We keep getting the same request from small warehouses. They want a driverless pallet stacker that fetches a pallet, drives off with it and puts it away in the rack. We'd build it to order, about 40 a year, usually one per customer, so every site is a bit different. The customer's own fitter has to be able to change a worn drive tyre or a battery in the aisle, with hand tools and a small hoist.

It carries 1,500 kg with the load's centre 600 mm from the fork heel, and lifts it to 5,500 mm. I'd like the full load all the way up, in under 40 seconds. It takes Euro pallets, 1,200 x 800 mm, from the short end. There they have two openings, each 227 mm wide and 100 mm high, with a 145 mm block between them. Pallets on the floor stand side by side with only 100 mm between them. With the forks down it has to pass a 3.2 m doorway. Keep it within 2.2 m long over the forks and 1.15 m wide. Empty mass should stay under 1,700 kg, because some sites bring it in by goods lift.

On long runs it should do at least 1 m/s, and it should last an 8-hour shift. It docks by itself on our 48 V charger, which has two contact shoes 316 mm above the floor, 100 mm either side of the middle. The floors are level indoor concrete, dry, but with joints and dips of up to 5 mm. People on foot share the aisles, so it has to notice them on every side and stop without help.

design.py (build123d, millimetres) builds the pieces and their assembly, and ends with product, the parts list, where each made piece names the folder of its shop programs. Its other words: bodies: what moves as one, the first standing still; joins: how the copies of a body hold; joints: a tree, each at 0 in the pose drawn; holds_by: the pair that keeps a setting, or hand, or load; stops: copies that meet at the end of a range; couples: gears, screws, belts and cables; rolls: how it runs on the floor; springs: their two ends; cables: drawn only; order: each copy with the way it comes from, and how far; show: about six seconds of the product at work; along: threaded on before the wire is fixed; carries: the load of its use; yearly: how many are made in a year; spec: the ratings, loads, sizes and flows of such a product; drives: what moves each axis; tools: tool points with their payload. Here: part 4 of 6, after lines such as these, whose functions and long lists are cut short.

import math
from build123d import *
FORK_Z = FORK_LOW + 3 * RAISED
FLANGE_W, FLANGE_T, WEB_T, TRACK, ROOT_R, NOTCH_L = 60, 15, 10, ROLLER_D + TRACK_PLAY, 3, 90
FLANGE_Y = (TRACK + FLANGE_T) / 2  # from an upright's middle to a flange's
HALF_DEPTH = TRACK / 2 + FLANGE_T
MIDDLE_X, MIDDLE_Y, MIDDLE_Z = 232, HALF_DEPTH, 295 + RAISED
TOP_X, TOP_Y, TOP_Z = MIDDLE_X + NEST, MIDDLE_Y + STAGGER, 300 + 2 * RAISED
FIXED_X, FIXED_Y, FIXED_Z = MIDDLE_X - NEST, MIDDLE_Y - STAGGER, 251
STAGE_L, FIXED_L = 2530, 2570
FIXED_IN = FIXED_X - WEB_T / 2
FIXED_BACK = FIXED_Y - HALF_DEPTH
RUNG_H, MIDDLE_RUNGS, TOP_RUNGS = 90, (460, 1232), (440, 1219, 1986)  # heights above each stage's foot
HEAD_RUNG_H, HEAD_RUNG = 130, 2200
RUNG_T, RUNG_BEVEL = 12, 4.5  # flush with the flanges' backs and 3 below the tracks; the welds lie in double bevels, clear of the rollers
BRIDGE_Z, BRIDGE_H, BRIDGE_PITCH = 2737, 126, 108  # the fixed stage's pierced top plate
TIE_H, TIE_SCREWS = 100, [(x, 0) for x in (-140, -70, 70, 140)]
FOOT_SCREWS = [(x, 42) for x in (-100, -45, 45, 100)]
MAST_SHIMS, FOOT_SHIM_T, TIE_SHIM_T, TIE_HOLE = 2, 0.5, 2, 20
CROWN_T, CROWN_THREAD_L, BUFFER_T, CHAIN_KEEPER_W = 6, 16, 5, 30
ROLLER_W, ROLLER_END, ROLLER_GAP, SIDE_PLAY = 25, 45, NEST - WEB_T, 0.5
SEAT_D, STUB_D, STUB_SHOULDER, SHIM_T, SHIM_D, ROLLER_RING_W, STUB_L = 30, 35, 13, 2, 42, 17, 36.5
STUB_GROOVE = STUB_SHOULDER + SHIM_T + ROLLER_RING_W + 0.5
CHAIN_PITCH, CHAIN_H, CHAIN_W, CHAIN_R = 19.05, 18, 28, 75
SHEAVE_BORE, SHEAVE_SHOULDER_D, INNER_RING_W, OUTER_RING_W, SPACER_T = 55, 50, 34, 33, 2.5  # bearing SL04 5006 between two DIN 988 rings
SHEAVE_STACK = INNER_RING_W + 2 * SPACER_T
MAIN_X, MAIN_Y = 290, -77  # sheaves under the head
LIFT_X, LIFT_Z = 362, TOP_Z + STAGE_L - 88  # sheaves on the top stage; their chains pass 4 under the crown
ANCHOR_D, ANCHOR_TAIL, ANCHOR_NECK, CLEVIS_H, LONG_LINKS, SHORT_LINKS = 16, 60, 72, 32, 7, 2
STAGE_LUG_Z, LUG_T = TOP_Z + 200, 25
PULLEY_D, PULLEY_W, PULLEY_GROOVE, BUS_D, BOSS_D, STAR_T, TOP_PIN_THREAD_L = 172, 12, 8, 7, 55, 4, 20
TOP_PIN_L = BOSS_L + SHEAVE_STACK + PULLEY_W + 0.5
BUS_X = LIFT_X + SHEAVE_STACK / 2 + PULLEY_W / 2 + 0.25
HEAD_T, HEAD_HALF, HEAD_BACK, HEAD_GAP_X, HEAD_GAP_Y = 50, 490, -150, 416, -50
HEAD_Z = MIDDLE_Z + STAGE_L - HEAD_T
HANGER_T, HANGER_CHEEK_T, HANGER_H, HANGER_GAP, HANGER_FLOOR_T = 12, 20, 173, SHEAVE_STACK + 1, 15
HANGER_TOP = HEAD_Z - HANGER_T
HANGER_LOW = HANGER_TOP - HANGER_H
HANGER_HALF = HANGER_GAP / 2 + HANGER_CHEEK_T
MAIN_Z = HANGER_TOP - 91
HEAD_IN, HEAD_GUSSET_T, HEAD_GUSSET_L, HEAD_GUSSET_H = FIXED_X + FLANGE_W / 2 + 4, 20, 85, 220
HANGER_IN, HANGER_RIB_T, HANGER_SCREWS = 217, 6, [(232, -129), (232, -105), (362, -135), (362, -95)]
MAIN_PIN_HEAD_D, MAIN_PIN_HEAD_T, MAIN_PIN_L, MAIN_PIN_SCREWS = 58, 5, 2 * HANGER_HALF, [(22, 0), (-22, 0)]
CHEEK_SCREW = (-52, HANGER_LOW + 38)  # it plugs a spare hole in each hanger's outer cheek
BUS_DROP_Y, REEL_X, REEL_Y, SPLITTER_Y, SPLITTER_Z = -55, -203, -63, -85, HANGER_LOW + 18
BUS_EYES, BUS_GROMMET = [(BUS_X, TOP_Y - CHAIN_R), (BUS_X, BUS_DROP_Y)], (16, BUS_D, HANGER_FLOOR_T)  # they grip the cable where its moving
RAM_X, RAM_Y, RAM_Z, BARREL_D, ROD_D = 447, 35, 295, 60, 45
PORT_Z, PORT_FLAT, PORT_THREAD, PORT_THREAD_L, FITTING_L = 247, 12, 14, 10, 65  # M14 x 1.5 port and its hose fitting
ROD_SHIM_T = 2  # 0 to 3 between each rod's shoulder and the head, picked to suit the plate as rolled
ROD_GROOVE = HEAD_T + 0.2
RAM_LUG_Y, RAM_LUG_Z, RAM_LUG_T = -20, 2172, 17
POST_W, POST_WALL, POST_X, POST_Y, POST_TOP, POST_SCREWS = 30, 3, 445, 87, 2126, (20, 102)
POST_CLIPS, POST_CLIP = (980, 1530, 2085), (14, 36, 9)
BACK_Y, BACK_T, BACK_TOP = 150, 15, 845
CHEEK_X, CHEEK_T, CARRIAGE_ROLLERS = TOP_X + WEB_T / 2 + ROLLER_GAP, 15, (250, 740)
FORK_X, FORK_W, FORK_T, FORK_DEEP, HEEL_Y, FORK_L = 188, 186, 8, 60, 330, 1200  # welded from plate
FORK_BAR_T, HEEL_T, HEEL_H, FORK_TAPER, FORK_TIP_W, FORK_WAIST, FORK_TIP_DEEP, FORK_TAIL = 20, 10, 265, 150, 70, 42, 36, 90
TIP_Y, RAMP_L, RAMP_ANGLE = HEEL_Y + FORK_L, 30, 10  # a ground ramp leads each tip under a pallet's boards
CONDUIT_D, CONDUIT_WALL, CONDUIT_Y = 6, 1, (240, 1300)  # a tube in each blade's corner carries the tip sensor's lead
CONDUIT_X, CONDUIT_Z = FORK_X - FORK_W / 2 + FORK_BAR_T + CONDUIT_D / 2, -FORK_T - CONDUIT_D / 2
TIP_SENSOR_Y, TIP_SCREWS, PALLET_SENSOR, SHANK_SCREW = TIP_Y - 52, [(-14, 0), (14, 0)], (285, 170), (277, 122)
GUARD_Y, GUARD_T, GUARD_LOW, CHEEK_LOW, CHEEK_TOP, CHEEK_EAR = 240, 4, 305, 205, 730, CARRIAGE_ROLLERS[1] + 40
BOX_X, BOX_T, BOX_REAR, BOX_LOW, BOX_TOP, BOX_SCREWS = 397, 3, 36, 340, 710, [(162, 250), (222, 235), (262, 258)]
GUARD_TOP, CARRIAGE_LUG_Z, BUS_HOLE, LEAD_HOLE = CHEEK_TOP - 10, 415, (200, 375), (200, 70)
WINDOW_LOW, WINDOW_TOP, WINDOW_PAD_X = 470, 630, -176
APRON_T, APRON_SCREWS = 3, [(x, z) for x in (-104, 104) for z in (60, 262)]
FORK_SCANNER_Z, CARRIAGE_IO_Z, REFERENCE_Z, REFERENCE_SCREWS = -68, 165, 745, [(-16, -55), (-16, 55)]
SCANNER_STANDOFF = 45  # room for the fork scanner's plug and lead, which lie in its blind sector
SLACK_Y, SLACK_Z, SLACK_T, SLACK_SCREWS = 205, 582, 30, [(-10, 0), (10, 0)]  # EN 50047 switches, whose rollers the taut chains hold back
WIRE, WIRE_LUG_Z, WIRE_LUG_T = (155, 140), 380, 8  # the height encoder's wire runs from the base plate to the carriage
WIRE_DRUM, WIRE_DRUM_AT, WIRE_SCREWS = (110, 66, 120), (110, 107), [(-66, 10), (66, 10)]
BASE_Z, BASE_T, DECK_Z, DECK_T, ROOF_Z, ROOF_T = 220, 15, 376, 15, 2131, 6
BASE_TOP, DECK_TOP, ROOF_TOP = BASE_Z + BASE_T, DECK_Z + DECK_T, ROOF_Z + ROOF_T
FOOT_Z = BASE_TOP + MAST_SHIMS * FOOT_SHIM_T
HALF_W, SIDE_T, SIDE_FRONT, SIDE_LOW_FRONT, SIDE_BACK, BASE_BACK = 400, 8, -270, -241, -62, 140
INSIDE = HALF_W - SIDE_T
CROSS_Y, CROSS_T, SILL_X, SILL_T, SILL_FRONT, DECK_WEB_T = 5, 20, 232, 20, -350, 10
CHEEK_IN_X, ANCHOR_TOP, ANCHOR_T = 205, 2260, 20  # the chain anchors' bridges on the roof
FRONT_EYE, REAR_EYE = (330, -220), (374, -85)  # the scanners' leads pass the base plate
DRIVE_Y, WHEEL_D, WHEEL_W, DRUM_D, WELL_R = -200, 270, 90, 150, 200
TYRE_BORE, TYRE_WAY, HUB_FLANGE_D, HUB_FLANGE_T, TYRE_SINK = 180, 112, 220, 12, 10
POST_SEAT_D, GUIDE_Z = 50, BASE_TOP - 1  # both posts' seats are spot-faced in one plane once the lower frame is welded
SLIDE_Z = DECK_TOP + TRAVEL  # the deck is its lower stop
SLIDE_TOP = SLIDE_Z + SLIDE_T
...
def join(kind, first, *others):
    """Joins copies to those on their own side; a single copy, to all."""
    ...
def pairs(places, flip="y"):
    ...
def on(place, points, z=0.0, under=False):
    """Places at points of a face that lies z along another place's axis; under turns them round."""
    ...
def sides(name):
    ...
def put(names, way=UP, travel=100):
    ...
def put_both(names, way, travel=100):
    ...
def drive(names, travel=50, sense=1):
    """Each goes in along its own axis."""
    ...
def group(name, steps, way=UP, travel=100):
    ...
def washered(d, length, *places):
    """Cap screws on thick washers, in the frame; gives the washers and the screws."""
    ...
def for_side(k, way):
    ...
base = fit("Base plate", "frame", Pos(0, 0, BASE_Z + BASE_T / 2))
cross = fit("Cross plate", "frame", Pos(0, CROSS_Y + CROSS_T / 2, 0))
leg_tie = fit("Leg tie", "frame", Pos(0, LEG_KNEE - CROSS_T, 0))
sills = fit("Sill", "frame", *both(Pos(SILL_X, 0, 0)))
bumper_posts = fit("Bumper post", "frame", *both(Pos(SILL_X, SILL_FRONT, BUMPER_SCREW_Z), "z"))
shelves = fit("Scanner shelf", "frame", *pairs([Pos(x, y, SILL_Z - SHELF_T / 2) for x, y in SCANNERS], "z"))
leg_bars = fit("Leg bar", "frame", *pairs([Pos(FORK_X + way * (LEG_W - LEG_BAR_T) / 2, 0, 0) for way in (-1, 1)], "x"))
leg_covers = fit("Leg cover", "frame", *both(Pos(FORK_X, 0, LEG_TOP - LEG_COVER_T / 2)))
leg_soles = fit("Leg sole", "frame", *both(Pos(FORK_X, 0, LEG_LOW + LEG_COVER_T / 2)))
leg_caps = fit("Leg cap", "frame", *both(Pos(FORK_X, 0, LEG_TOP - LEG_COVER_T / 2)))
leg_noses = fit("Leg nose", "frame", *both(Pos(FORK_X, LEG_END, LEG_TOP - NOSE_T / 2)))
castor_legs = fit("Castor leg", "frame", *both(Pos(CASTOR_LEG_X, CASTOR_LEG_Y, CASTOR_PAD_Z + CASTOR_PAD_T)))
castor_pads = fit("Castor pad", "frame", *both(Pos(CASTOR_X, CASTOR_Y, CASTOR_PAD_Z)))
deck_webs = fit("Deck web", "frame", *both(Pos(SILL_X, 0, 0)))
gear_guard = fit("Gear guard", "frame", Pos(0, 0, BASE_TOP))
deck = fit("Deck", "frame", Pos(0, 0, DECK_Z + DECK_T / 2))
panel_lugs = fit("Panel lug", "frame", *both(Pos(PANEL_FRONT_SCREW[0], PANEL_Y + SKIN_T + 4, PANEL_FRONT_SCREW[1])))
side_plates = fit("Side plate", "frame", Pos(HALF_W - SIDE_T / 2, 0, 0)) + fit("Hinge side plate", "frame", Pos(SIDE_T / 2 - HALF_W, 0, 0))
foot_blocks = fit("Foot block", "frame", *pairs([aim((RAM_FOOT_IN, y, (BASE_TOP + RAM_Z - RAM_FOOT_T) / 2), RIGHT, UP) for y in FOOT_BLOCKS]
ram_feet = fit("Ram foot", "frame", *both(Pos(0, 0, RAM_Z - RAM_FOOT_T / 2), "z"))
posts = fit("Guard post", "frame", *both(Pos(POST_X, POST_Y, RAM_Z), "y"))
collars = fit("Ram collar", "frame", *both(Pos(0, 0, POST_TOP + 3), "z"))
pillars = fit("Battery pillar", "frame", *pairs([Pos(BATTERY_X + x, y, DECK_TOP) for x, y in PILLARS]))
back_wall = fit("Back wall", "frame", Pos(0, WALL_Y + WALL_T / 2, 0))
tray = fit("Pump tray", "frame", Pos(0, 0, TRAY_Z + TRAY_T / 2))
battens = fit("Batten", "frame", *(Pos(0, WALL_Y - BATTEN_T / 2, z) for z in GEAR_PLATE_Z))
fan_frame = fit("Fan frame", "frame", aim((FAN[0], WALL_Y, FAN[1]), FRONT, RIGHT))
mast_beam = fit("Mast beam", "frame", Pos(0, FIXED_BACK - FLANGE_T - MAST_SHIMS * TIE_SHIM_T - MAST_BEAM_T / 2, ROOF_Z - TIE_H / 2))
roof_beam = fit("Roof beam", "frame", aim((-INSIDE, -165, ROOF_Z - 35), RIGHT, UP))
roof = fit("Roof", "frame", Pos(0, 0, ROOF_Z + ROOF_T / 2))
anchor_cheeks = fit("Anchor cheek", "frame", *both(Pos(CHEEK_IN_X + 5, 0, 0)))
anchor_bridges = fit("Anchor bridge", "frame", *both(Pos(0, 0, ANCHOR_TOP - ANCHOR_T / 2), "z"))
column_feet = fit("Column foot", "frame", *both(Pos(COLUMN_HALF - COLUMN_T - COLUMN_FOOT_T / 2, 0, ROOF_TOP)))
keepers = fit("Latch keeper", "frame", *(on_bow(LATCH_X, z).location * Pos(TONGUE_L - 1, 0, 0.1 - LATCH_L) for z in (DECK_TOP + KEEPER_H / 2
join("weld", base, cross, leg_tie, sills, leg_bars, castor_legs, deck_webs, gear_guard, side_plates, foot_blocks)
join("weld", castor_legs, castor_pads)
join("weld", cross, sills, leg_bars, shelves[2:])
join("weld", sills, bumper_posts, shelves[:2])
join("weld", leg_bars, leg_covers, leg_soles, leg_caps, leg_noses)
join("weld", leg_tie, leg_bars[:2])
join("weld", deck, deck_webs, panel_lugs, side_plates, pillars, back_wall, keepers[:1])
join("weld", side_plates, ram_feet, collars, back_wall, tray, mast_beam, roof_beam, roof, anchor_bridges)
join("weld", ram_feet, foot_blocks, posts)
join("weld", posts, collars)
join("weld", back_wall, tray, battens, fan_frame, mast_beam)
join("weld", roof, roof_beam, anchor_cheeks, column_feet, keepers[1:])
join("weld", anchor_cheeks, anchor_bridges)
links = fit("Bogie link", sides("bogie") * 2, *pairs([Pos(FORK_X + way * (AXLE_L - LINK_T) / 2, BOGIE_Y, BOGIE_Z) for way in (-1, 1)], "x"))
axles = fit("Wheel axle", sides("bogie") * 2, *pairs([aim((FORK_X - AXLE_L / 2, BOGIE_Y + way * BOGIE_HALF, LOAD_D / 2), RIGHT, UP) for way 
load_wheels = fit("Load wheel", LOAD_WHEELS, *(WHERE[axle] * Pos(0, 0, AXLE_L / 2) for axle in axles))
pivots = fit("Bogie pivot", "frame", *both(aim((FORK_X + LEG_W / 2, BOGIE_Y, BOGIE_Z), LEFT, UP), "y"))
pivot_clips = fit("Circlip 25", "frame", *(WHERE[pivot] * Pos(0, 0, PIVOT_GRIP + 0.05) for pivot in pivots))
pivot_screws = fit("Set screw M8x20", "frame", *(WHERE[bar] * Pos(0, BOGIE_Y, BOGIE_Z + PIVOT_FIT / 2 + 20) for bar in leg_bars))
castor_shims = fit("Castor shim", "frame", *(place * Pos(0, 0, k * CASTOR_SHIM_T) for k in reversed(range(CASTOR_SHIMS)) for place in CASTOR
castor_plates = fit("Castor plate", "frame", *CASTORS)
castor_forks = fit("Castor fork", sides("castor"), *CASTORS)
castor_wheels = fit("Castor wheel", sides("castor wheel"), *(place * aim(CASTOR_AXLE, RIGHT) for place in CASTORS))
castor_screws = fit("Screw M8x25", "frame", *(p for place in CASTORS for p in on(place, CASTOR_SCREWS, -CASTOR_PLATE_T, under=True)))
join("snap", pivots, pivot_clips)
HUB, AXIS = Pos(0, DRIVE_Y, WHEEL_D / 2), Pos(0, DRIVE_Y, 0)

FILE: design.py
guide_posts = fit("Guide post", "frame", *on(AXIS, GUIDES, GUIDE_Z))
guide_screws = fit("Screw M16x40", "frame", *on(AXIS, GUIDES, BASE_Z, under=True))
slide_plate, sleeves = fit("Slide plate", "slide", AXIS * Pos(0, 0, SLIDE_Z)), fit("Guide sleeve", "slide", *on(AXIS, GUIDES, SLEEVE_Z))
bushes = fit("Guide bush", "slide", *on(AXIS, GUIDES, SLEEVE_Z + SLEEVE_L - BUSH_L), *on(AXIS, GUIDES, SLEEVE_Z))
springs, spring_caps = fit("Drive spring", "frame", *on(AXIS, GUIDES, SLIDE_TOP)), fit("Spring cap", "frame", *on(AXIS, GUIDES, GUIDE_TOP))
spring_screws = fit("Screw M16x90", "frame", *on(AXIS, GUIDES, GUIDE_TOP + CAP_H - CAP_SINK))
locks, lock_rods = fit("Lock cylinder", "slide", *on(AXIS, LOCKS, SLIDE_TOP)), fit("Lock rod", "frame", *on(AXIS, LOCKS, SLIDE_TOP))
lock_screws = fit("Screw M10x30", "slide", *(p for lock in locks for p in on(WHERE[lock], LOCK_SCREWS, LOCK_FLANGE_T)))
join("weld", slide_plate, sleeves)
join("press", sleeves, bushes)
join("rests", lock_rods, deck)  # their pistons keep them in the cylinders
MOTOR, ENCODER = (AXIS * Pos(*polar(GEAR_R, angle), z) for angle, z in ((MOTOR_ANGLE, TURNTABLE_Z), (ENCODER_ANGLE, ENCODER_Z)))
MOTOR_MESH, ENCODER_MESH = (place * Rot(0, 0, angle + 180 / PINION_TEETH) for place, angle in ((MOTOR, MOTOR_ANGLE), (ENCODER, ENCODER_ANGLE)))
drive_unit = [*fit("Drive housing", "steering", HUB), *fit("Traction motor", "steering", HUB), *fit("Traction brake", "steering", HUB),
              *fit("Traction encoder", "steering", HUB), *fit("Wheel hub", "drive wheel", HUB * aim((0, 0, 0), RIGHT))]
tyre = fit("Drive wheel", "drive wheel", WHERE[drive_unit[-1]])
tyre_screws = fit("Screw M8x80", "drive wheel", *on(WHERE[tyre[0]], TYRE_SCREWS, TYRE_SINK - WHEEL_W / 2, under=True))
turntable = fit("Turntable", "steering", AXIS * Pos(0, 0, TURNTABLE_Z + TURNTABLE_T / 2))
pilot_ring = fit("Pilot ring", "steering", AXIS * Pos(0, 0, SLEW_Z - PILOT_T))
steering_motor = fit("Steering motor", "steering", MOTOR) + fit("Steering shaft", "steering pinion", MOTOR_MESH)
steering_encoder = fit("Steering encoder", "steering", ENCODER) + fit("Encoder shaft", "encoder pinion", ENCODER_MESH)
encoder_cup = fit("Encoder cup", "steering", ENCODER * Pos(0, 0, -CUP_H))
cup_screws = fit("Screw M4x16", "steering", *on(WHERE[encoder_cup[0]], CUP_SCREWS, CUP_T))
motor_screws = fit("Screw M6x20", "steering", *on(MOTOR, MOTOR_SCREWS, TURNTABLE_T)) + fit("Screw M4x12", "steering", *on(ENCODER, ENCODER_SCREWS, CUP_T))
pinions = fit("Steering pinion", "steering pinion", MOTOR_MESH * Pos(0, 0, RING_Z - TURNTABLE_Z)) + fit("Encoder pinion", "encoder pinion", ENCODER_MESH * Pos(0, 0, RING_Z - ENCODER_Z))
set_screws = (fit("Set screw M6x10", "steering pinion", WHERE[pinions[0]] * aim((KEY_TOP + 10, 0, -PINION_HUB_H / 2), RIGHT))
              + fit("Set screw M3x6", "encoder pinion", WHERE[pinions[1]] * aim((ENCODER_KEY_TOP + 6, 0, -ENCODER_HUB_H / 2), RIGHT)))
ring_gear = fit("Ring gear", "slide", AXIS * Pos(0, 0, RING_Z))
slewing_ring = fit("Slewing outer ring", "slide", AXIS * Pos(0, 0, SLEW_Z)) + fit("Slewing inner ring", "steering", AXIS * Pos(0, 0, SLEW_Z))
outer_screws = fit("Screw M8x30", "slide", *on(AXIS, OUTER_SCREWS, SLEW_Z + SLEW_SINK, under=True))

inner_screws = fit("Screw M8x45", "steering", *on(AXIS, INNER_SCREWS, SLEW_Z + SLEW_W - SLEW_SINK))
slide_screws = fit("Screw M8x35", "slide", *on(AXIS, SLIDE_SCREWS, SLIDE_TOP))
limit_switches = fit("Limit switch", "slide", *on(AXIS, LIMIT_SWITCHES, SLIDE_TOP))
DRIVE = [  # the posts' screws are tightened once the slide has set their distance
    {"put": guide_posts, "path": [[0, 0, 330], [0, -300, 0]]},
    {"group": "slide", "steps": [*put(slide_plate), *put(sleeves, DOWN, 100), *put(bushes[:2], UP, 40), *put(bushes[2:], DOWN, 40)]},
    {"put": ["@slide"], "path": [[0, 0, 305], [0, -400, 0]]}, *drive(guide_screws),
    *group("drive unit", [
        *put(drive_unit), *put(tyre, LEFT, 230), *drive(tyre_screws, 200),
        *group("turntable", [*put(turntable), *put(encoder_cup), *drive(cup_screws), *put(steering_motor, DOWN), *put(steering_encoder, DOWN), *drive(motor_screws)], UP, 320),
        *put(pilot_ring), *group("slewing ring", [*put(ring_gear), *put(slewing_ring, DOWN), *drive(outer_screws)]),
        *drive(inner_screws, 80), *put(pinions), *drive(set_screws, 30)], DOWN, 400),
    *drive(slide_screws, 200), *put(limit_switches, UP, 220), *(step for k in (0, 1) for step in put([locks[k], lock_rods[k]], UP, 200)), *drive(lock_screws, 180),
    *put(springs, UP, 160), *put(spring_caps, UP, 100), *drive(spring_screws, 140)]

# ---- rams
barrels = fit("Ram barrel", "frame", Pos(RAM_X, RAM_Y, RAM_Z)) + fit("Left ram barrel", "frame", Pos(-RAM_X, RAM_Y, RAM_Z))
rods = fit("Ram rod", "middle stage", *both(Pos(RAM_X, RAM_Y, HEAD_Z)))
ram_washers, ram_screws = washered(8, 30, *both(aim((HALF_W + RAM_LUG_T, RAM_LUG_Y, RAM_LUG_Z), RIGHT)))
rod_shims = fit("Rod shim", "middle stage", *both(Pos(RAM_X, RAM_Y, HEAD_Z - ROD_SHIM_T)))
rod_clips = fit("Circlip 25", "middle stage", *both(Pos(RAM_X, RAM_Y, HEAD_Z + ROD_GROOVE + 0.05)))
post_covers = fit("Post cover", "frame", *both(Pos(POST_X + POST_W / 2 + 1.5, POST_Y, RAM_Z)))
post_screws = fit("Button screw M3x6", "frame", *pairs([aim((POST_X + POST_W / 2 + 3, POST_Y, RAM_Z + z), RIGHT) for z in POST_SCREWS]))
post_clips = [name for piece, z in zip(("White post clip", "Post clip", "Post clip"), POST_CLIPS) for name in fit(piece, "frame", *both(aim((POST_X + POST_W / 2, POST_Y, z), RIGHT, REAR)))]
post_screws += fit("Button screw M3x12", "frame", *(WHERE[clip] * Pos(0, 0, POST_CLIP[2]) for clip in post_clips))
fittings = fit("Hose fitting", "frame", *both(aim((RAM_X - PORT_FLAT, RAM_Y, PORT_Z), LEFT, REAR)))
join("snap", rods, rod_clips)
RAMS = [*({"put": [barrels[k], rods[k]], "path": [[0, 0, 65], list(for_side(k, (200, 0, 0)))]} for k in (0, 1)),
        *drive(rod_shims, 70), *drive(ram_washers), *drive(ram_screws, 120), *drive(fittings, 120), *put_both(post_covers, RIGHT), *drive(post_clips), *drive(post_screws)]

# ---- mast
ROLLERS = []


def rollers(name, body, x, way, y, z, piece="Roller stub"):
    """A pair of stubs with their rollers; gives the stubs and the steps that dress them."""
    places = both(aim((x, y, z), way, UP), "y")
    stubs, rings = fit(piece, body, *places), fit("Roller ring", body, *places)
    tyres = fit("Mast roller", sides(name), *places)
    shims = fit("Roller shim", body, *(place * Pos(0, 0, STUB_SHOULDER) for place in places))
    clips = fit("Circlip 30", body, *(place * Pos(0, 0, STUB_GROOVE + 0.05) for place in places))
    join("snap", stubs, clips)
    ROLLERS.extend(zip(sides(name), [body] * 2, tyres))
    return stubs, [*drive(shims, 30), *(step for k in (0, 1) for step in drive([rings[k], tyres[k]], 30)), *drive(clips, 20)]


def across(length, y, z):
    return aim((-length / 2, y, z), RIGHT, UP)


def rung_at(stage_y, z):
    return aim((0, stage_y + HALF_DEPTH - RUNG_T / 2, z), FRONT, RIGHT)


fixed_uprights = fit("Fixed upright", "frame", Pos(FIXED_X, FIXED_Y, FIXED_Z)) + fit("Left fixed upright", "frame", Pos(-FIXED_X, FIXED_Y, FIXED_Z))
mast_foot = fit("Mast foot", "frame", Pos(0, 0, (FOOT_Z + FIXED_Z) / 2))
mast_tie = fit("Mast tie", "frame", Pos(0, FIXED_BACK - FLANGE_T / 2, ROOF_Z - TIE_H / 2))
bridge = fit("Mast bridge", "frame", Pos(0, FIXED_Y - FLANGE_Y, BRIDGE_Z))
bridge_cap = fit("Bridge cap", "frame", across(2 * FIXED_IN, FIXED_Y - FLANGE_Y, BRIDGE_Z + BRIDGE_H / 2 + 5))
fixed_stubs, fixed_dress = rollers("fixed roller", "frame", FIXED_X + WEB_T / 2, RIGHT, MIDDLE_Y, FIXED_Z + FIXED_L - ROLLER_END)
foot_shims = fit("Foot shim", "frame", *pairs([Pos(0, 0, BASE_TOP + (k + 0.5) * FOOT_SHIM_T) for k in range(MAST_SHIMS)], "z"))
tie_shims = fit("Tie shim", "frame", *pairs([Pos(TIE_SCREWS[2][0] + TIE_PITCH / 2, FIXED_BACK - FLANGE_T - (k + 0.5) * TIE_SHIM_T, ROOF_Z - TIE_H / 2) for k in range(MAST_SHIMS)]))
foot_screws = fit("Screw M12x30", "frame", *on(Pos(0, 0, FIXED_Z), FOOT_SCREWS))
tie_washers, tie_screws = washered(12, 40, *(aim((x, FIXED_BACK, ROOF_Z - TIE_H / 2), REAR) for x, _ in TIE_SCREWS))
join("weld", fixed_uprights, mast_foot, fixed_stubs, mast_tie, bridge)
join("weld", bridge, bridge_cap)
FIXED_STAGE = [*put(mast_foot), *put_both(fixed_uprights, RIGHT), *put(mast_tie + bridge, FRONT), *put(bridge_cap), *drive(fixed_stubs), *fixed_dress]

middle_uprights = fit("Middle upright", "middle stage", Pos(MIDDLE_X, MIDDLE_Y, MIDDLE_Z), Pos(-MIDDLE_X, MIDDLE_Y, MIDDLE_Z + STAGE_L) * Rot(180, 0, 0))
middle_rungs = (fit("Middle rung", "middle stage", *(rung_at(MIDDLE_Y, MIDDLE_Z + z) for z in MIDDLE_RUNGS))
                + fit("Head rung", "middle stage", rung_at(MIDDLE_Y, MIDDLE_Z + HEAD_RUNG)))
head = fit("Head plate", "middle stage", Pos(0, 0, HEAD_Z + HEAD_T / 2))
head_gussets = fit("Head gusset", "middle stage", *both(Pos(HEAD_IN + HEAD_GUSSET_T / 2, 0, HEAD_Z)))
foot_stubs, foot_dress = rollers("middle foot roller", "middle stage", MIDDLE_X - WEB_T / 2, LEFT, FIXED_Y, MIDDLE_Z + ROLLER_END)
head_stubs, head_dress = rollers("middle head roller", "middle stage", MIDDLE_X + WEB_T / 2, RIGHT, TOP_Y, MIDDLE_Z + STAGE_L - ROLLER_END)
join("weld", middle_uprights, foot_stubs, head_stubs, head, head_gussets, *([name] for name in middle_rungs))
join("weld", head, head_gussets)
MIDDLE_STAGE = [*put(middle_rungs), *put_both(middle_uprights, RIGHT), *put(head, FRONT), *put(head_gussets, FRONT),
                *drive(foot_stubs + head_stubs), *foot_dress, *head_dress]

top_uprights = fit("Top upright", "top stage", Pos(TOP_X, TOP_Y, TOP_Z)) + fit("Left top upright", "top stage", Pos(-TOP_X, TOP_Y, TOP_Z))
top_rungs = fit("Top rung", "top stage", *(rung_at(TOP_Y, TOP_Z + z) for z in TOP_RUNGS))
stage_lugs = fit("Stage lug", "top stage", *both(Pos(MAIN_X, 0, STAGE_LUG_Z - LUG_T / 2)))
top_pins = fit("Top pin", "top stage", *both(aim((TOP_X + WEB_T / 2, TOP_Y, LIFT_Z), RIGHT, UP), "y"))
pin_plates = fit("Pin plate", "top stage", *(WHERE[pin] * Pos(0, 0, (FLANGE_W - WEB_T) / 2) for pin in top_pins))
top_stubs, top_dress = rollers("top foot roller", "top stage", TOP_X - WEB_T / 2, LEFT, MIDDLE_Y, TOP_Z + ROLLER_END)
crown = fit("Crown", "top stage", Pos(0, 0, TOP_Z + STAGE_L + CROWN_T / 2))
buffers = fit("Buffer", "top stage", *both(Pos(MIDDLE_X - 28, TOP_Y + 5, TOP_Z + STAGE_L - BUFFER_T)))
crown_screws = fit("Button screw M6x16", "top stage", *on(Pos(0, 0, TOP_Z + STAGE_L + CROWN_T), CROWN_SCREWS))
join("weld", top_uprights, top_stubs, top_pins, pin_plates, stage_lugs, *([name] for name in top_rungs))
join("weld", top_pins, pin_plates)
join("glue", crown, buffers)
TOP_STAGE = [*put(top_rungs), *put_both(top_uprights, RIGHT), *put(stage_lugs, FRONT), *drive(top_stubs + top_pins), *drive(pin_plates, 100), *top_dress]

# ---- carriage
HEEL = Pos(0, 0, FORK_Z)
carriage_plate = fit("Carriage plate", "carriage", HEEL * Pos(0, BACK_Y + BACK_T / 2, 0))
cheeks = fit("Carriage cheek", "carriage", *both(HEEL * Pos(CHEEK_X + CHEEK_T / 2, 0, 0)))
carriage_lugs = fit("Carriage lug", "carriage", *both(HEEL * Pos(0, TOP_Y + CHAIN_R, CARRIAGE_LUG_Z - LUG_T / 2), "z"))
guard = fit("Load guard", "carriage", HEEL * Pos(0, GUARD_Y - GUARD_T / 2, 0))
fork_bars = fit("Fork bar", "carriage", *pairs([HEEL * Pos(FORK_X + way * (FORK_W - FORK_BAR_T) / 2, 0, 0) for way in (-1, 1)], "x"))
fork_tops = fit("Fork top", "carriage", *both(HEEL * Pos(FORK_X, 0, -FORK_T / 2)))
conduits = fit("Fork conduit", "carriage", *both(HEEL * aim((CONDUIT_X, CONDUIT_Y[0], CONDUIT_Z), REAR, RIGHT)))
wire_lug = fit("Wire lug", "carriage", HEEL * Pos(*WIRE, WIRE_LUG_Z))
fork_heels = fit("Fork heel", "carriage", *both(HEEL * Pos(FORK_X, HEEL_Y - HEEL_T / 2, 0)))
fork_noses = fit("Fork nose", "carriage", *pairs([HEEL * Pos(FORK_X + way * (FORK_W / 2 - 7), TIP_Y - FORK_TAPER + 1.4, -FORK_T) * Rot(0, 0, way * NOSE_ANGLE) for way in (-1, 1)], "x"))
low_stubs, low_dress = rollers("lower carriage roller", "carriage", CHEEK_X, LEFT, TOP_Y, FORK_Z + CARRIAGE_ROLLERS[0], "Carriage stub")
high_stubs, high_dress = rollers("upper carriage roller", "carriage", CHEEK_X, LEFT, TOP_Y, FORK_Z + CARRIAGE_ROLLERS[1], "Carriage stub")
tip_sensors = fit("Tip sensor", "carriage", *both(HEEL * Pos(FORK_X, TIP_SENSOR_Y, -FORK_T) * Rot(0, 180, 0)))
tip_sensors += fit("Pallet sensor", "carriage", HEEL * aim((FORK_X + FORK_W / 2, *PALLET_SENSOR), RIGHT, DOWN))
tip_screws = fit("Button screw M5x20", "carriage", *(p for sensor in tip_sensors for p in on(WHERE[sensor], TIP_SCREWS, 14)))
tip_screws += fit("Button screw M5x10", "carriage", HEEL * aim((FORK_X + FORK_W / 2, *SHANK_SCREW), RIGHT))  # plugs the pallet sensor's spare hole
window_pad = fit("Glide", "carriage", HEEL * aim((WINDOW_PAD_X, BACK_Y + BACK_T / 2, WINDOW_TOP), DOWN, RIGHT))
apron = fit("Apron", "carriage", HEEL * Pos(0, BACK_Y - APRON_T / 2, 0))
APRON_FACE = HEEL * aim((0, BACK_Y - APRON_T, 0), FRONT, RIGHT)
apron_screws = fit("Button screw M6x16", "carriage", *on(APRON_FACE, APRON_SCREWS))
scanner_spacers = fit("Spacer M5", "carriage", *on(APRON_FACE, moved(SCANNER_BACK, 0, FORK_SCANNER_Z), -APRON_T - SCANNER_STANDOFF))
fork_scanner = fit("Safety scanner", "carriage", HEEL * Pos(0, BACK_Y + SCANNER_STANDOFF + SCANNER_W / 2, FORK_SCANNER_Z) * Rot(0, 0, 180))
fork_scanner_screws = fit("Button screw M5x10", "carriage", *on(APRON_FACE, moved(SCANNER_BACK, 0, FORK_SCANNER_Z)))
carriage_io = fit("Carriage module", "carriage", HEEL * aim((0, BACK_Y + BACK_T, CARRIAGE_IO_Z), REAR, UP))
carriage_io_screws = fit("Button screw M5x10", "carriage", *on(WHERE[carriage_io[0]], ears(CARRIAGE_IO), EAR_T))
reference_switch = fit("Reference switch", "carriage", HEEL * aim((0, BACK_Y, REFERENCE_Z), FRONT, RIGHT))
reference_screws = fit("Button screw M5x20", "carriage", *on(WHERE[reference_switch[0]], REFERENCE_SCREWS, 8))
SLACK = both(HEEL * aim((CHEEK_X + CHEEK_T, SLACK_Y, SLACK_Z), RIGHT, REAR))
slack_switches = fit("Slack switch", "carriage", SLACK[0]) + fit("Left slack switch", "carriage", SLACK[1])
slack_screws = fit("Screw M4x40", "carriage", *(p for place in SLACK for p in on(place, SLACK_SCREWS, SLACK_T)))
side_boxes = fit("Side box", "carriage", HEEL * Pos(0, BOX_REAR, 0)) + fit("Left side box", "carriage", HEEL * Pos(0, BOX_REAR, 0))
box_screws = fit("Button screw M8x16", "carriage", *pairs([HEEL * aim((CHEEK_X + CHEEK_T + BOX_T, y, z), RIGHT) for y, z in BOX_SCREWS]))
cheek_grommets = fit("Plate grommet", "carriage", *both(HEEL * aim((CHEEK_X + CHEEK_T / 2, *BUS_HOLE), RIGHT)))
shank_grommets = fit("Shank grommet", "carriage", *(WHERE[bar] * aim((0, *eye), RIGHT) for eye in (LEAD_HOLE, BUS_HOLE) for bar in fork_bars))
join("glue", carriage_plate, window_pad)
join("snap", cheeks, cheek_grommets)
JOINS.extend([bar, grommet, "snap"] for bar, grommet in zip(fork_bars * 2, shank_grommets))
join("weld", carriage_plate, cheeks, fork_bars, wire_lug)
join("weld", cheeks, carriage_lugs, guard, low_stubs, high_stubs)
join("weld", fork_tops, fork_bars, fork_noses, conduits)
join("weld", fork_heels, fork_bars, fork_tops)
join("weld", guard, fork_bars)
CARRIAGE = [
    *put(carriage_plate),
    *(step for k in (0, 1) for step in group(sides("fork")[k], [*put([fork_tops[k]]), *put(fork_bars[k::2], FRONT, 1250), *put([*fork_noses[k::2], conduits[k]], DOWN), *put([fork_heels[k]], UP, 300)], REAR)),
    *put_both(cheeks, RIGHT), *put_both(carriage_lugs, RIGHT), *put(wire_lug, FRONT), *put(guard, UP, 600), *drive(low_stubs + high_stubs), *low_dress, *high_dress,
    *drive(window_pad), *drive(tip_sensors), *drive(tip_screws), *put(carriage_io, REAR, 200), *drive(carriage_io_screws), *put(apron + reference_switch, FRONT, 150), *drive(apron_screws + reference_screws),
    *group("fork scanner", [*put(fork_scanner), *drive(scanner_spacers)], DOWN, 120), *drive(fork_scanner_screws), *drive(cheek_grommets + shank_grommets, 25)]

# ---- sheaves and chains
hanger_plates = fit("Hanger plate", "middle stage", *both(Pos(0, 0, HEAD_Z - HANGER_T / 2), "z"))
hanger_cheeks = fit("Hanger cheek", "middle stage", *pairs([Pos(MAIN_X + way * (HANGER_GAP + HANGER_CHEEK_T) / 2, 0, MAIN_Z) for way in (-1, 1)], "x"))
hanger_floors = fit("Hanger floor", "middle stage", *both(Pos(0, 0, HANGER_LOW - HANGER_FLOOR_T / 2), "z"))
hanger_gussets = fit("Hanger gusset", "middle stage", *both(Pos(MAIN_X + HANGER_HALF, -34, HANGER_LOW), "y"))
hanger_ribs = fit("Hanger rib", "middle stage", *both(Pos(MAIN_X - HANGER_HALF, HEAD_BACK + 4 + HANGER_RIB_T / 2, HANGER_TOP), "y"))
cheek_screws = fit("Button screw M6x10", "middle stage", *both(aim((MAIN_X + HANGER_HALF, *CHEEK_SCREW), RIGHT)))
hanger_screws = fit("Screw M12x30", "middle stage", *on(Pos(0, 0, HANGER_TOP), mirrored(HANGER_SCREWS), under=True))
SHEAVES = sides("main sheave") + sides("top sheave")
SHEAVE_PLACES = pairs([aim((MAIN_X, MAIN_Y, MAIN_Z), RIGHT, UP), aim((LIFT_X, TOP_Y, LIFT_Z), RIGHT, UP)])
sheaves, outer_rings = fit("Chain sheave", SHEAVES, *SHEAVE_PLACES), fit("Sheave outer ring", SHEAVES, *SHEAVE_PLACES)
inner_rings = fit("Sheave inner ring", ["middle stage"] * 2 + ["top stage"] * 2, *SHEAVE_PLACES)
spacers = fit("Sheave spacer", (["middle stage"] * 2 + ["top stage"] * 2) * 2, *(place * Pos(0, 0, z) for z in (INNER_RING_W / 2, -SHEAVE_STACK / 2) for place in SHEAVE_PLACES))
main_pins = fit("Sheave pin", "middle stage", *both(aim((MAIN_X + HANGER_HALF, MAIN_Y, MAIN_Z), LEFT, UP), "y"))
main_pin_screws = fit("Screw M6x20", "middle stage", *(WHERE[pin] * aim((*p, -MAIN_PIN_HEAD_T), DOWN) for p in MAIN_PIN_SCREWS for pin in main_pins))
pulleys = fit("Cable pulley", sides("pulley"), *both(aim((BUS_X, TOP_Y, LIFT_Z), RIGHT, UP), "y"))
stars = fit("Star washer", "top stage", *(WHERE[pin] * Pos(0, 0, TOP_PIN_L) * Rot(0, 0, 30) for pin in top_pins))
star_screws = fit("Button screw M10x20", "top stage", *(WHERE[star] * Pos(0, 0, STAR_T) for star in stars))
splitter = fit("Cable splitter", "middle stage", aim((HANGER_HALF - MAIN_X, SPLITTER_Y, SPLITTER_Z), RIGHT, REAR))
splitter_screw = fit("Screw M6x70", "middle stage", WHERE[splitter[0]] * Pos(0, 0, SPLITTER_L))
bus_grommets = fit("Bus grommet", "middle stage", *pairs([Pos(*eye, HANGER_LOW - HANGER_FLOOR_T / 2) for eye in BUS_EYES]))
join("snap", hanger_floors, bus_grommets)
join("weld", hanger_cheeks, hanger_plates, hanger_floors)
join("weld", hanger_gussets, hanger_floors, hanger_cheeks[2:])
join("weld", hanger_ribs, hanger_plates, hanger_cheeks[:2])
join("press", sheaves[:2], outer_rings[:2])
join("press", sheaves[2:], outer_rings[2:])


def anchors(piece, body, x, y, z, lug_t, way):
    """A pair of chain ends in lugs whose top is at z, each between a load nut and a lock nut; gives the steps."""
    locks, ends = fit("Nut M16", body, *both(Pos(x, y, z))), fit(piece, body, *both(Pos(x, y, z)))
    nuts = fit("Nut M16", body, *both(aim((x, y, z - lug_t), DOWN, RIGHT)))
    steps = []
    for k, end in enumerate(ends):
        steps += [{"group": f"{end} with nut", "steps": [*put([end]), *put([locks[k]], DOWN, 70)]}, {"put": [f"@{end} with nut"], "path": [[0, 0, ANCHOR_TAIL + 5], list(for_side(k, way))]}]
    return [*steps, *drive(nuts, 50)]


def sheave(k):
    return [*put([sheaves[k]]), *drive([outer_rings[k], inner_rings[k]]), *drive([spacers[k]], 20), *drive([spacers[k + 4]], 20, -1)]


def hanger(k):
    return group(sides("hanger")[k], [
        *put([hanger_plates[k]]), *put(hanger_cheeks[k::2], DOWN), *put([hanger_floors[k]], DOWN), *put([hanger_gussets[k]], for_side(k, RIGHT)), *put([hanger_ribs[k]], FRONT),
        *group(SHEAVES[k], sheave(k), FRONT, 180), *drive([main_pins[k]], 100, -1), *drive([*main_pin_screws[k::2], cheek_screws[k]], 30), *put(bus_grommets[k::2], DOWN, 30)], FRONT, 200)

# The stages slide into one another from the foot, with the mast lying flat; it is then craned onto the rams
MAST = [
    *(step for k in range(MAST_SHIMS) for step in put(foot_shims[2 * k:2 * k + 2])),
    *group("mast", [*group("fixed stage", FIXED_STAGE), *group("middle stage", MIDDLE_STAGE, DOWN, 4400), *group("top stage", TOP_STAGE, DOWN, 6200),
                    *group("carriage", CARRIAGE, DOWN, 6100)], UP, 2600),
    *(step for k in range(MAST_SHIMS) for step in put(tie_shims[2 * k:2 * k + 2], UP, 120)), *drive(tie_washers), *drive(foot_screws + tie_screws, 80),
    *drive(rod_clips, 20), *group("crown", [*put(crown), *put(buffers, DOWN)]), *drive(crown_screws),
    *anchors("Chain end", "frame", MAIN_X, MAIN_Y - CHAIN_R, ANCHOR_TOP, ANCHOR_T, (0, -300, 0)),
    *anchors("Chain end", "top stage", MAIN_X, MAIN_Y + CHAIN_R, STAGE_LUG_Z, LUG_T, (0, -300, 0)),
    *hanger(0), *hanger(1), *drive(hanger_screws, 250), *put(splitter, DOWN, 80), *drive(splitter_screw, 90),
    *anchors("Short chain end", "middle stage", LIFT_X, TOP_Y - CHAIN_R, HANGER_LOW, HANGER_FLOOR_T, (0, 300, 0)),
    *anchors("Chain end", "carriage", LIFT_X, TOP_Y + CHAIN_R, FORK_Z + CARRIAGE_LUG_Z, LUG_T, (200, 0, 0)),
    *(step for k in (2, 3) for step in group(SHEAVES[k], sheave(k), for_side(k - 2, RIGHT))), *drive(pulleys), *drive(stars), *drive(star_screws),
    *drive(slack_switches), *drive(slack_screws), *put_both(side_boxes, RIGHT), *drive(box_screws)]

# ---- inside the cabinet
PACK = Pos(0, PACK_Y, TRAY_Z + TRAY_T)
pack = fit("Pump block", "frame", PACK) + fit("Pump motor", "frame", PACK) + fit("Oil tank", "frame", PACK)
pack_bolts = fit("Screw M8x90", "frame", *(PACK * aim((-38, *p), LEFT) for p in PACK_BOLTS))
pack_screws = fit("Screw M10x20", "frame", *on(PACK, PACK_SCREWS, -TRAY_T, under=True))
pressure_sensor = fit("Pressure sensor", "frame", PACK * aim(GAUGE_PORT, FRONT))
swivel = fit("Hose swivel", "frame", PACK * aim((*BRAKE_PORT, 0), DOWN))
fan = fit("Fan", "frame", WHERE[fan_frame[0]] * Pos(0, 0, FAN_FRAME_T))
fan_screws = fit("Screw M4x30", "frame", *on(WHERE[fan[0]], FAN_SCREWS, 25))
cradles = fit("Battery tray", "frame", *both(Pos(BATTERY_X, 0, PILLAR_TOP)))
cradle_screws = fit("Button screw M8x16", "frame", *pairs([Pos(BATTERY_X + x, PILLAR_Y[1], BATTERY_Z) for x in PILLAR_X]))
batteries = fit("Battery", "frame", *both(Pos(BATTERY_X, BATTERY_FRONT, BATTERY_Z)))
battery_screws = fit("Screw M8x25", "frame", *pairs([Pos(BATTERY_X + x, BATTERY_SCREW_Y, BATTERY_Z + BATTERY_FOOT_T) for x in PILLAR_X]))
pull_stops = fit("Screw M6x10", "frame", *both(aim((BATTERY_X + CRADLE_HALF, BATTERY_SCREW_Y, BATTERY_Z + PULL_STOP_Z), RIGHT)))
hold_downs = fit("Screw M6x10", "frame", *pairs([aim((BATTERY_X + way * CRADLE_HALF, HOLD_DOWN_Y, BATTERY_Z + HOLD_DOWN_Z), (way, 0, 0)) for way in (1, -1)]))
combs = fit("Cable comb", "frame", *both(Pos(COMB_X, COMB_Y, TRAY_Z - COMB_T / 2), "z"), Pos(*MIDDLE_COMB, TRAY_Z - COMB_T / 2) * Rot(0, 0, 90))
comb_screws = fit("Button screw M5x16", "frame", *on(Pos(0, 0, TRAY_Z + TRAY_T), TRAY_COMB_SCREWS))
GEAR = aim((0, GEAR_Y, 0), FRONT, RIGHT)
gear_plate = fit("Gear plate", "frame", Pos(0, GEAR_Y + GEAR_PLATE_T / 2, 0))
gear_plate_screws = fit("Button screw M6x16", "frame", *on(GEAR, mirrored([(GEAR_PLATE_SCREW_X, z) for z in GEAR_PLATE_Z])))
units = [fit(name, "frame", GEAR * Pos(*size[3:]))[0] for name, size in UNITS.items()]
unit_screws = fit("Button screw M5x12", "frame", *(p for name, size in UNITS.items() for p in on(PLACES[name][0], ears(size), EAR_T)))
rail_spacers = fit("Spacer M6", "frame", *on(GEAR, mirrored([(TIE_RAIL_X, z) for z in TIE_RAILS])))
tie_rails = fit("Tie rail", "frame", *on(GEAR, [(0, z) for z in TIE_RAILS], TIE_RAIL_STANDOFF))
rail_screws = fit("Button screw M6x12", "frame", *(WHERE[spacer] * Pos(0, 0, TIE_RAIL_STANDOFF + TIE_RAIL[2]) for spacer in rail_spacers))
BOARD_PLACE = GEAR * Pos(*BOARD_AT, STANDOFF_L - GEAR_PLATE_T)
standoffs = fit("Standoff", "frame", *on(BOARD_PLACE, BOARD_HOLES, -STANDOFF_L))
board = fit("Fuse board", "frame", BOARD_PLACE)
board_screws = fit("Screw M3x6", "frame", *on(BOARD_PLACE, BOARD_HOLES, BOARD_T))
join("press", gear_plate, standoffs)  # self-clinching: the plate flows into their grooves, which are not drawn
INSIDE_CABINET = [
    *put(combs, FRONT, 300), *drive(comb_screws), *put(fan, FRONT, 400), *drive(fan_screws),
    *group("power pack", [*put(pack[:1]), *put(pack[1:2], LEFT), *put(pack[2:], RIGHT), *drive(pack_bolts, 300), *drive(pressure_sensor)], FRONT, 350), *drive(pack_screws + swivel),
    *(step for k in (0, 1) for step in group(sides("battery tray")[k], [*put([cradles[k]]), *drive(hold_downs[k::2], 30)], FRONT, 400)),
    *drive(cradle_screws), *put(batteries, FRONT, 400), *drive(battery_screws + pull_stops, 30),
    *group("control gear", [*put(gear_plate), *drive(standoffs, 20, -1), *drive(units + board), *drive(unit_screws + board_screws),
                            *drive(rail_spacers), *drive(tie_rails), *drive(rail_screws)], FRONT, 400), *drive(gear_plate_screws)]

# ---- sensors and controls
scanners = fit("Safety scanner", "frame", *pairs([Pos(*SCANNERS[0], SCANNER_Z), Pos(*SCANNERS[1], SCANNER_Z) * Rot(0, 0, 180)], "x"))
soles = fit("Scanner sole", "frame", *pairs([Pos(*at, SCANNER_Z - SOLE_T / 2) for at in SCANNERS], "z"))
scanner_screws = [fit("Button screw M5x16", "frame", *on(WHERE[scanner], SCANNER_FEET, -SOLE_T, under=True)) for scanner in scanners]
jack_screws, pull_screws = (fit(piece, "frame", *pairs([aim((*p, z), DOWN) for at in SCANNERS for p in moved(pattern, *at)]))
                            for piece, pattern, z in (("Set screw M6x12", JACK_SCREWS, SCANNER_Z - SOLE_T - 12), ("Button screw M6x16", PULL_SCREWS, SILL_Z - SHELF_T)))
STOPS = both(aim((HALF_W + STOP_PLATE_T, STOP_Y, STOP_Z), RIGHT, REAR), "x")
stop_plates = fit("Stop plate", "frame", *both(Pos(HALF_W + STOP_PLATE_T / 2, STOP_Y, STOP_Z)))
stop_boxes, stop_discs = fit("Stop box", "frame", *STOPS), fit("Stop box collar", "frame", *(place * Pos(0, 0, STOP_BOX_H) for place in STOPS))
stop_buttons = fit("Stop box button", "frame", *(place * Pos(0, 0, STOP_BOX_H + 10) for place in STOPS))
stop_box_screws = fit("Screw M4x10", "frame", *pairs([aim((HALF_W, y, z), LEFT) for y, z in moved(STOP_BOX_SCREWS, STOP_Y, STOP_Z)]))
stop_screws = fit("Button screw M6x10", "frame", *pairs([aim((HALF_W + STOP_PLATE_T, y, z), RIGHT) for y, z in moved(STOP_SCREWS, STOP_Y, STOP_Z)]))


def ring_nuts(body, devices, panel_t):
    return fit("Ring nut", body, *(WHERE[device] * aim((0, 0, -panel_t), DOWN) for device in devices))


column = fit("Column", "frame", Pos(0, 0, ROOF_TOP))
column_back = fit("Column back", "frame", Pos(0, COLUMN_BACK, ROOF_TOP) * Rot(0, 0, 180))
CAP = Pos(0, COLUMN_Y, COLUMN_TOP)
column_cap, pedestal = fit("Column cap", "frame", CAP), fit("Laser pedestal", "frame", CAP * Pos(0, 0, COLUMN_T))
cap_frame, cap_screws = fit("Cap frame", "frame", CAP * Pos(0, 0, -CAP_FRAME_T)), fit("Button screw M5x10", "frame", *on(CAP, CAP_SCREWS, COLUMN_T))
LASER = CAP * Pos(0, 0, COLUMN_T + PEDESTAL_H)
laser = fit("Navigation laser", "frame", LASER) + fit("Laser window", "frame", LASER) + fit("Light ring", "frame", LASER) + fit("Laser plug", "frame", LASER)
laser_screws = fit("Button screw M5x35", "frame", *on(CAP, LASER_SCREWS, under=True))
SPOT = aim((0, COLUMN_FRONT, SPOT_Z), FRONT, RIGHT)
spot = fit("Spot mount", "frame", SPOT) + fit("Spot lamp", "frame", SPOT) + fit("Spot lens", "frame", SPOT)
spot_screws = fit("Button screw M5x10", "frame", *on(SPOT, SPOT_SCREWS, -COLUMN_T, under=True))
signals = (fit("Sounder", "frame", aim((0, COLUMN_FRONT, SOUNDER_Z), FRONT)) + fit("Beacon", "frame", *both(aim((COLUMN_HALF, COLUMN_Y, BEACON_Z), RIGHT)))
           + fit("Reset button", "frame", aim((COLUMN_HALF, COLUMN_Y, RESET_Z), RIGHT)))
signal_nuts = ring_nuts("frame", signals, COLUMN_T)
radio = fit("Radio", "frame", aim((0, COLUMN_BACK, RADIO_Z), REAR, LEFT))
radio_screws = fit("Button screw M3x8", "frame", *on(WHERE[radio[0]], ears(RADIO), EAR_T))
column_screws = fit("Button screw M6x10", "frame", *pairs([aim((COLUMN_HALF, y, ROOF_TOP + z), RIGHT) for y, z in COLUMN_SCREWS]))
aerial = fit("Aerial", "frame", Pos(*AERIAL, ROOF_TOP))
aerial_nut = ring_nuts("frame", aerial, ROOF_T)
reel, height_encoder = fit("Cable reel", "frame", Pos(REEL_X + REEL_R, REEL_Y, ROOF_TOP)), fit("Height encoder", "frame", Pos(*WIRE_DRUM_AT, BASE_TOP))

reel_screws = fit("Button screw M6x12", "frame", *on(WHERE[reel[0]], REEL_SCREWS, 6)) + fit("Button screw M6x16", "frame", *on(WHERE[height_encoder[0]], WIRE_SCREWS, 5))
grommets = (fit("Plate grommet", "frame", *(Pos(x, y, BASE_Z + BASE_T / 2) for x, y in mirrored([FRONT_EYE, REAR_EYE])))
            + fit("Plate grommet", "frame", *both(Pos(TERMINAL_X, CHARGE_EYE_Y, DECK_Z + DECK_T / 2))) + fit("Roof grommet", "frame", Pos(*ROOF_EYE, ROOF_Z + ROOF_T / 2)))
column_grommet = fit("Column grommet", "frame", aim((LASER_EYE_X, COLUMN_BACK - COLUMN_T / 2, LASER_EYE_Z), REAR))
blanks = fit("Blank grommet", "frame", *(aim((0, COLUMN_BACK - COLUMN_T / 2, SPOT_Z + z), REAR) for _, z in SPOT_SCREWS))
join("snap", base, grommets[:4])
join("snap", deck, grommets[4:6])
join("snap", roof, grommets[6:])
join("snap", column_back, column_grommet, blanks)
join("weld", column, column_back, cap_frame)
join("weld", column_back, cap_frame)
SENSORS = [
    *drive(jack_screws, 30),
    *(step for k, name in enumerate(sides("front scanner") + sides("rear scanner")) for step in (
        {"group": name, "steps": [*put([soles[k]]), *put([scanners[k]]), *drive(scanner_screws[k])]}, {"put": [f"@{name}"], "path": [[0, 0, 1.5], list(for_side(k % 2, (150, 0, 0)))]})),
    *drive(pull_screws, 30),
    *(step for k in (0, 1) for step in group(sides("stop")[k], [
        *put([stop_plates[k]]), *drive([stop_boxes[k], stop_discs[k], stop_buttons[k]]), *drive(stop_box_screws[k::2])], for_side(k, RIGHT))), *drive(stop_screws),
    *put(reel), *put(height_encoder, REAR, 200), *drive(reel_screws, 200), *put(aerial), *drive(aerial_nut, 40),
    *group("column", [*put(column), *put(column_back, REAR), *put(cap_frame), *drive(spot), *drive(spot_screws, 170), *drive(signals), *drive(signal_nuts, 35),
                      *drive(radio + column_grommet + blanks), *drive(radio_screws)]), *drive(column_screws, 30),
    *group("column cap", [*put(column_cap), *put(pedestal), *put(laser), *drive(laser_screws)]), *drive(cap_screws)]

# ---- lower panel, bumper and door
lower_panel, brow = fit("Lower panel", "frame", Pos()), fit("Panel brow", "frame", Pos(0, 0, PANEL_TOP - BROW_T / 2))
panel_tabs = fit("Panel tab", "frame", *both(Pos(INSIDE - TAB_T / 2, 0, 0)))
CONTACTS = aim((0, PANEL_Y - HOLDER_T, CONTACT_Z), FRONT, RIGHT)
holder = fit("Contact holder", "frame", Pos(0, PANEL_Y - HOLDER_T / 2, CONTACT_Z))
contacts = fit("Charging contact", "frame", *both(Pos(0, PANEL_Y - HOLDER_T - CONTACT_T / 2, CONTACT_Z), "y"))
terminals = fit("Terminal screw", "frame", *on(CONTACTS, mirrored([(TERMINAL_X, 0)]), CONTACT_T))
terminal_washers = fit("Washer M6", "frame", *on(CONTACTS, mirrored([(TERMINAL_X, 0)]), -HOLDER_T, under=True))
terminal_nuts = fit("Nut M6", "frame", *(WHERE[washer] * Pos(0, 0, WASHER_T) for washer in terminal_washers))
lugs = fit("Ring terminal", "frame", *both(aim((TERMINAL_X, LUG_Y, CONTACT_Z), REAR, UP), "y"))  # clamped between two nuts, not through the plastic
lug_nuts = fit("Nut M6", "frame", *(WHERE[lug] * Pos(0, 0, RING_TERMINAL_BARE_T) for lug in lugs))
contact_screws = fit("Button screw M5x25", "frame", *on(CONTACTS, mirrored([(CONTACT_SCREW_X, 0)]), -HOLDER_T, under=True))
holder_screws = fit("Button screw M5x16", "frame", *on(CONTACTS, mirrored([(HOLDER_SCREW_X, 0)]), -HOLDER_T - SKIN_T, under=True))
docking_sensor = fit("Docking sensor", "frame", CONTACTS)
panel_screws = (fit("Button screw M6x16", "frame", *pairs([aim((HALF_W, y, z), RIGHT) for y, z in PANEL_SIDE_SCREWS]))
                + fit("Button screw M6x10", "frame", *both(aim((PANEL_FRONT_SCREW[0], PANEL_Y, PANEL_FRONT_SCREW[1]), FRONT))))
bumper, rim = fit("Bumper", "frame", Pos()), fit("Bumper rim", "frame", Pos(0, 0, BUMPER_Z + BUMPER_H + BUMPER_T / 2))
bumper_ears = fit("Bumper ear", "frame", *both(Pos(BUMPER_EAR[0], CROSS_Y - BUMPER_EAR_T / 2, BUMPER_EAR[1]), "y"))
bumper_washers, bumper_screws = washered(12, 40, *both(aim((BUMPER_EAR[0], CROSS_Y + CROSS_T, BUMPER_EAR[1]), REAR)))
bumper_screws += fit("Button screw M8x20", "frame", *both(on_bumper(SILL_X)))
join("weld", lower_panel, brow, panel_tabs)
join("weld", bumper, rim, bumper_ears)

door_skin, pocket = fit("Door skin", "door", Pos()), fit("Pocket", "door", Pos())
door_ribs = fit("Door rib", "door", *(Pos(0, 0, z) for z in DOOR_RIBS))
pocket_sides = fit("Pocket side", "door", *both(Pos(POCKET_HALF + SKIN_T / 2, 0, 0)))
pocket_floor = fit("Pocket floor", "door", Pos(0, 0, RECESS_LOW - SKIN_T))
HINGES = [Pos(HINGE_X, HINGE_Y, z) for z in HINGE_Z]
frame_leaves, door_leaves = fit("Frame leaf", "frame", *HINGES), fit("Door leaf", "door", *HINGES)
hinge_screws = fit("Button screw M6x10", "frame", *(place * aim((3, y, z), LEFT) for place in HINGES for y, z in HINGE_SCREWS))
LATCHES, LATCH_PLACES = ["lower latch", "upper latch"], [on_bow(LATCH_X, z).location for z in LATCH_Z]
latch_housings, spindles = fit("Latch housing", "door", *LATCH_PLACES), fit("Latch spindle", LATCHES, *LATCH_PLACES)
tongues = fit("Latch tongue", LATCHES, *(place * Pos(0, 0, -LATCH_L) for place in LATCH_PLACES))
tongue_screws = fit("Button screw M6x10", LATCHES, *(place * aim((0, 0, -LATCH_L - TONGUE_T), DOWN) for place in LATCH_PLACES))
door_stop = fit("Stop collar", "door", aim((-BUTTON_X, POCKET_Y, BUTTON_Z), FRONT)) + fit("Stop button", "door", aim((-BUTTON_X, POCKET_Y - 14, BUTTON_Z), FRONT))
key_switch = fit("Key switch", "door", aim((BUTTON_X, POCKET_Y, BUTTON_Z), FRONT, RIGHT))
door_nuts = ring_nuts("door", latch_housings, SKIN_T + 0.04) + ring_nuts("door", door_stop[:1] + key_switch, SKIN_T)
SCREEN = aim((0, RECESS_Y, SCREEN_Z), FRONT, RIGHT)
screen = fit("Screen", "door", SCREEN) + fit("Screen glass", "door", SCREEN * Pos(0, 0, 8))
screen_screws = fit("Screw M4x8", "door", *on(SCREEN, SCREEN_SCREWS, -SKIN_T, under=True))
corner_lights = fit("Corner light", "door", *both(on_facet((DOOR_Z + DOOR_TOP) / 2)))
door_buffer = fit("Door buffer", "frame", Pos(HALF_W - SIDE_T / 2, SIDE_FRONT - DOOR_BUFFER_T / 2, DOOR_Z))
door_glide = fit("Glide", "frame", on_bow(DOOR_GLIDE_X, DECK_TOP, GLIDE[1] / 2 + 0.5).location * Rot(-90, 0, 0))
join("glue", side_plates[:1], door_buffer)
join("glue", deck, door_glide)
join("weld", door_skin, pocket, door_ribs, pocket_sides, pocket_floor, door_leaves)
join("weld", pocket, pocket_sides, pocket_floor)
join("glue", door_skin, corner_lights)
COVERS = [
    *group("lower panel", [
        *put(lower_panel), *put(brow, FRONT), *put(panel_tabs, REAR),
        *group("contacts", [*put(holder), *put(docking_sensor, FRONT), *put(contacts, FRONT), *drive(terminals + contact_screws),
                            *drive(terminal_washers, 20), *drive(terminal_nuts, 20)], FRONT),
        *drive(holder_screws), *drive(lugs, 20), *drive(lug_nuts, 20)], FRONT, 250),
    *drive(panel_screws), *group("bumper", [*put(bumper), *put(rim), *put(bumper_ears, DOWN)], FRONT, 550),
    *drive(bumper_washers), *drive(bumper_screws, 130), *put(door_buffer, FRONT), *put(door_glide, UP, 20),
    {"group": "door", "steps": [
        *put(door_skin), *put(door_ribs + pocket, REAR), *put(pocket_sides, REAR), *put(pocket_floor, REAR), *(step for k in (0, 1) for step in put([frame_leaves[k], door_leaves[k]], LEFT)),
        *(step for k in (0, 1) for step in drive([latch_housings[k], spindles[k]], 70)), *drive(door_stop), *drive(key_switch), *drive(door_nuts, 60), *drive(tongues, 20, -1),
        *drive(tongue_screws), *drive(screen), *drive(screen_screws), *drive(corner_lights)]},
    {"put": ["@door"], "path": [[-16, 0, 0], [0, -200, 0]]}, *drive(hinge_screws)]


# ================================================================ chains, hoses and harness
BEND = 3.2  # least bend radius, in diameters
DECK_LANE = SLIDE_TOP + 32  # leads run sideways under the battery trays and rise beside them, so that the modules slide out past them
LEADS, RUNS = {name: [] for name in UNITS}, []  # the diameter of the lead in each unit's sockets; what lies on the tie rails
LOW_RAIL, MIDDLE_RAIL, HIGH_RAIL, ROOF_RAIL = TIE_RAILS
RAIL_FACE = GEAR_Y - TIE_RAIL_STANDOFF - TIE_RAIL[2]
THIN_LANES = [(RAIL_FACE - 8 - 7 * layer, 7 * k - 17.5) for layer in range(5) for k in range(6)]  # y, and z from the rail's middle
THICK_LANES = [(RAIL_FACE - 46 - 12 * layer, z) for layer in range(5) for z in (-6, 6)]


def lead(d, finish, *corners, body="frame"):
    """A cable through corners (x, y, z[, body[, radius]]), each rounded to a little over three diameters."""
    points, through = [Vector(*c[:3]) for c in corners], []
    for k, (corner, at) in enumerate(zip(corners, points)):
        body = corner[3] if len(corner) > 3 else body
        before = (at - points[k - 1] if k else points[1] - at).normalized()
        after = (points[k + 1] - at).normalized() if k + 1 < len(points) else before
        turn, radius = before.get_angle(after), corner[4] if len(corner) > 4 else BEND * d
        marks = [(at, before)]
        if turn > 0.5:
            reach = radius * math.tan(math.radians(turn / 2))
            marks = [(at - before * reach, before), (at + (after - before).normalized() * (radius / cos(turn / 2) - radius), (before + after).normalized()), (at + after * reach, after)]
        for spot, way in marks[::1 if turn > 50 else 2]:
            if not through or (spot - Vector(*through[-1][1])).length > 1:
                through.append([body, [round(v, 2) for v in spot], [round(v, 4) for v in way]])
    return {"d": d, "finish": finish, "through": through}


def left(cable):
    return {**cable, "through": [[body, [-p[0], *p[1:]], [-w[0], *w[1:]]] for body, p, w in cable["through"]]}


def plug(unit, d):
    """Takes a unit's next free socket, and gives its place. A pair of numbers is a socket of the fuse board."""
    if unit not in UNITS:
        return BOARD_AT[0] + unit[0], GEAR_Y + GEAR_PLATE_T - STANDOFF_L - BOARD_T, BOARD_AT[1] + unit[1]
    width, _, depth, x, z = UNITS[unit]
    u, v = socket_place(width, len(LEADS[unit]))
    LEADS[unit].append(d)
    return x + u, GEAR_Y - depth + SOCKET_H, z + v


def into(unit, d, x, rail, turns_back=False):
    """The last corners of a lead that meets a tie rail at x, runs along it in a free lane, and plugs into a unit."""
    end = plug(unit, d)
    low, high = min(x, end[0]) - BEND * d, max(x, end[0]) + BEND * d
    y, z = next(lane for lane in (THICK_LANES if d >= 8 else THIN_LANES) if not any(run[0] == (rail, lane) and run[1] < high and run[2] > low for run in RUNS))
    RUNS.append(((rail, (y, z)), low, high))
    middle, half = (x + end[0]) / 2, math.copysign(max(abs(end[0] - x) / 2, 1.4 * BEND * d), end[0] - x)
    stations = (middle - half, middle + half) if turns_back or abs(end[0] - x) > 2.8 * BEND * d else (end[0],)
    return [*((u, y, rail + z, "frame") for u in stations), (end[0], y, end[2]), end]


def patch(d, finish, first, second):
    """From one unit to another, along the rail that lies next to the first."""
    start = plug(first, d)
    rise = (UNITS[second][4] if second in UNITS else BOARD_AT[1]) - start[2]
    rail = min(TIE_RAILS, key=lambda z: abs(z - start[2] - (100 if rise > 100 else -100)))
    way = into(second, d, start[0], rail, turns_back=abs(rise) < 100)
    return lead(d, finish, start, (start[0], way[0][1], start[2]), *way)


def over(x, y, z, body):
    """Half a turn over a sheave, from its cabinet side."""
    return (x, y - CHAIN_R, z + CHAIN_R, body, CHAIN_R), (x, y + CHAIN_R, z + CHAIN_R, body, CHAIN_R)


def riser(slot, finish, start, way, unit, rail, body="frame"):
    """A lead up one side of the cabinet, through its slot in the comb, to a unit."""
    (y, d), x = COMB_SLOTS[slot], way * COMB_X
    return lead(d, finish, *start, (x, COMB_Y + y, 720, "frame"), (x, COMB_Y + y, 1335), *into(unit, d, x, rail), body=body)


def from_drive(slot, finish, start, x, y, unit, rail):
    """It rises through the slewing ring and hangs free for 780 mm, in a bow that gives the slide its travel; steering twists it by 115 degrees a metre."""
    (along, d), comb_y = COMB_SLOTS[slot], MIDDLE_COMB[1]
    comb_x = MIDDLE_COMB[0] - along
    bow = [(x, DRIVE_Y + y, CHANNEL_Z), (x, DRIVE_Y + y, 500), (comb_x, DRIVE_Y - 60, 720, "frame", 200), (comb_x, comb_y, 1000, "frame", 100), (comb_x, comb_y, 1345)]
    way = into(unit, d, -150 if rail == LOW_RAIL else -60, rail)
    return lead(d, finish, *moved(start, 0, DRIVE_Y), *bow, (-60, way[0][1], 1345), *way, body="steering")


def from_valve(x, finish, unit, rail):
    return lead(5, finish, (x, PACK_Y, PACK_TOP + 125), (x, PACK_Y, PACK_TOP + 135), *into(unit, 5, x, rail))
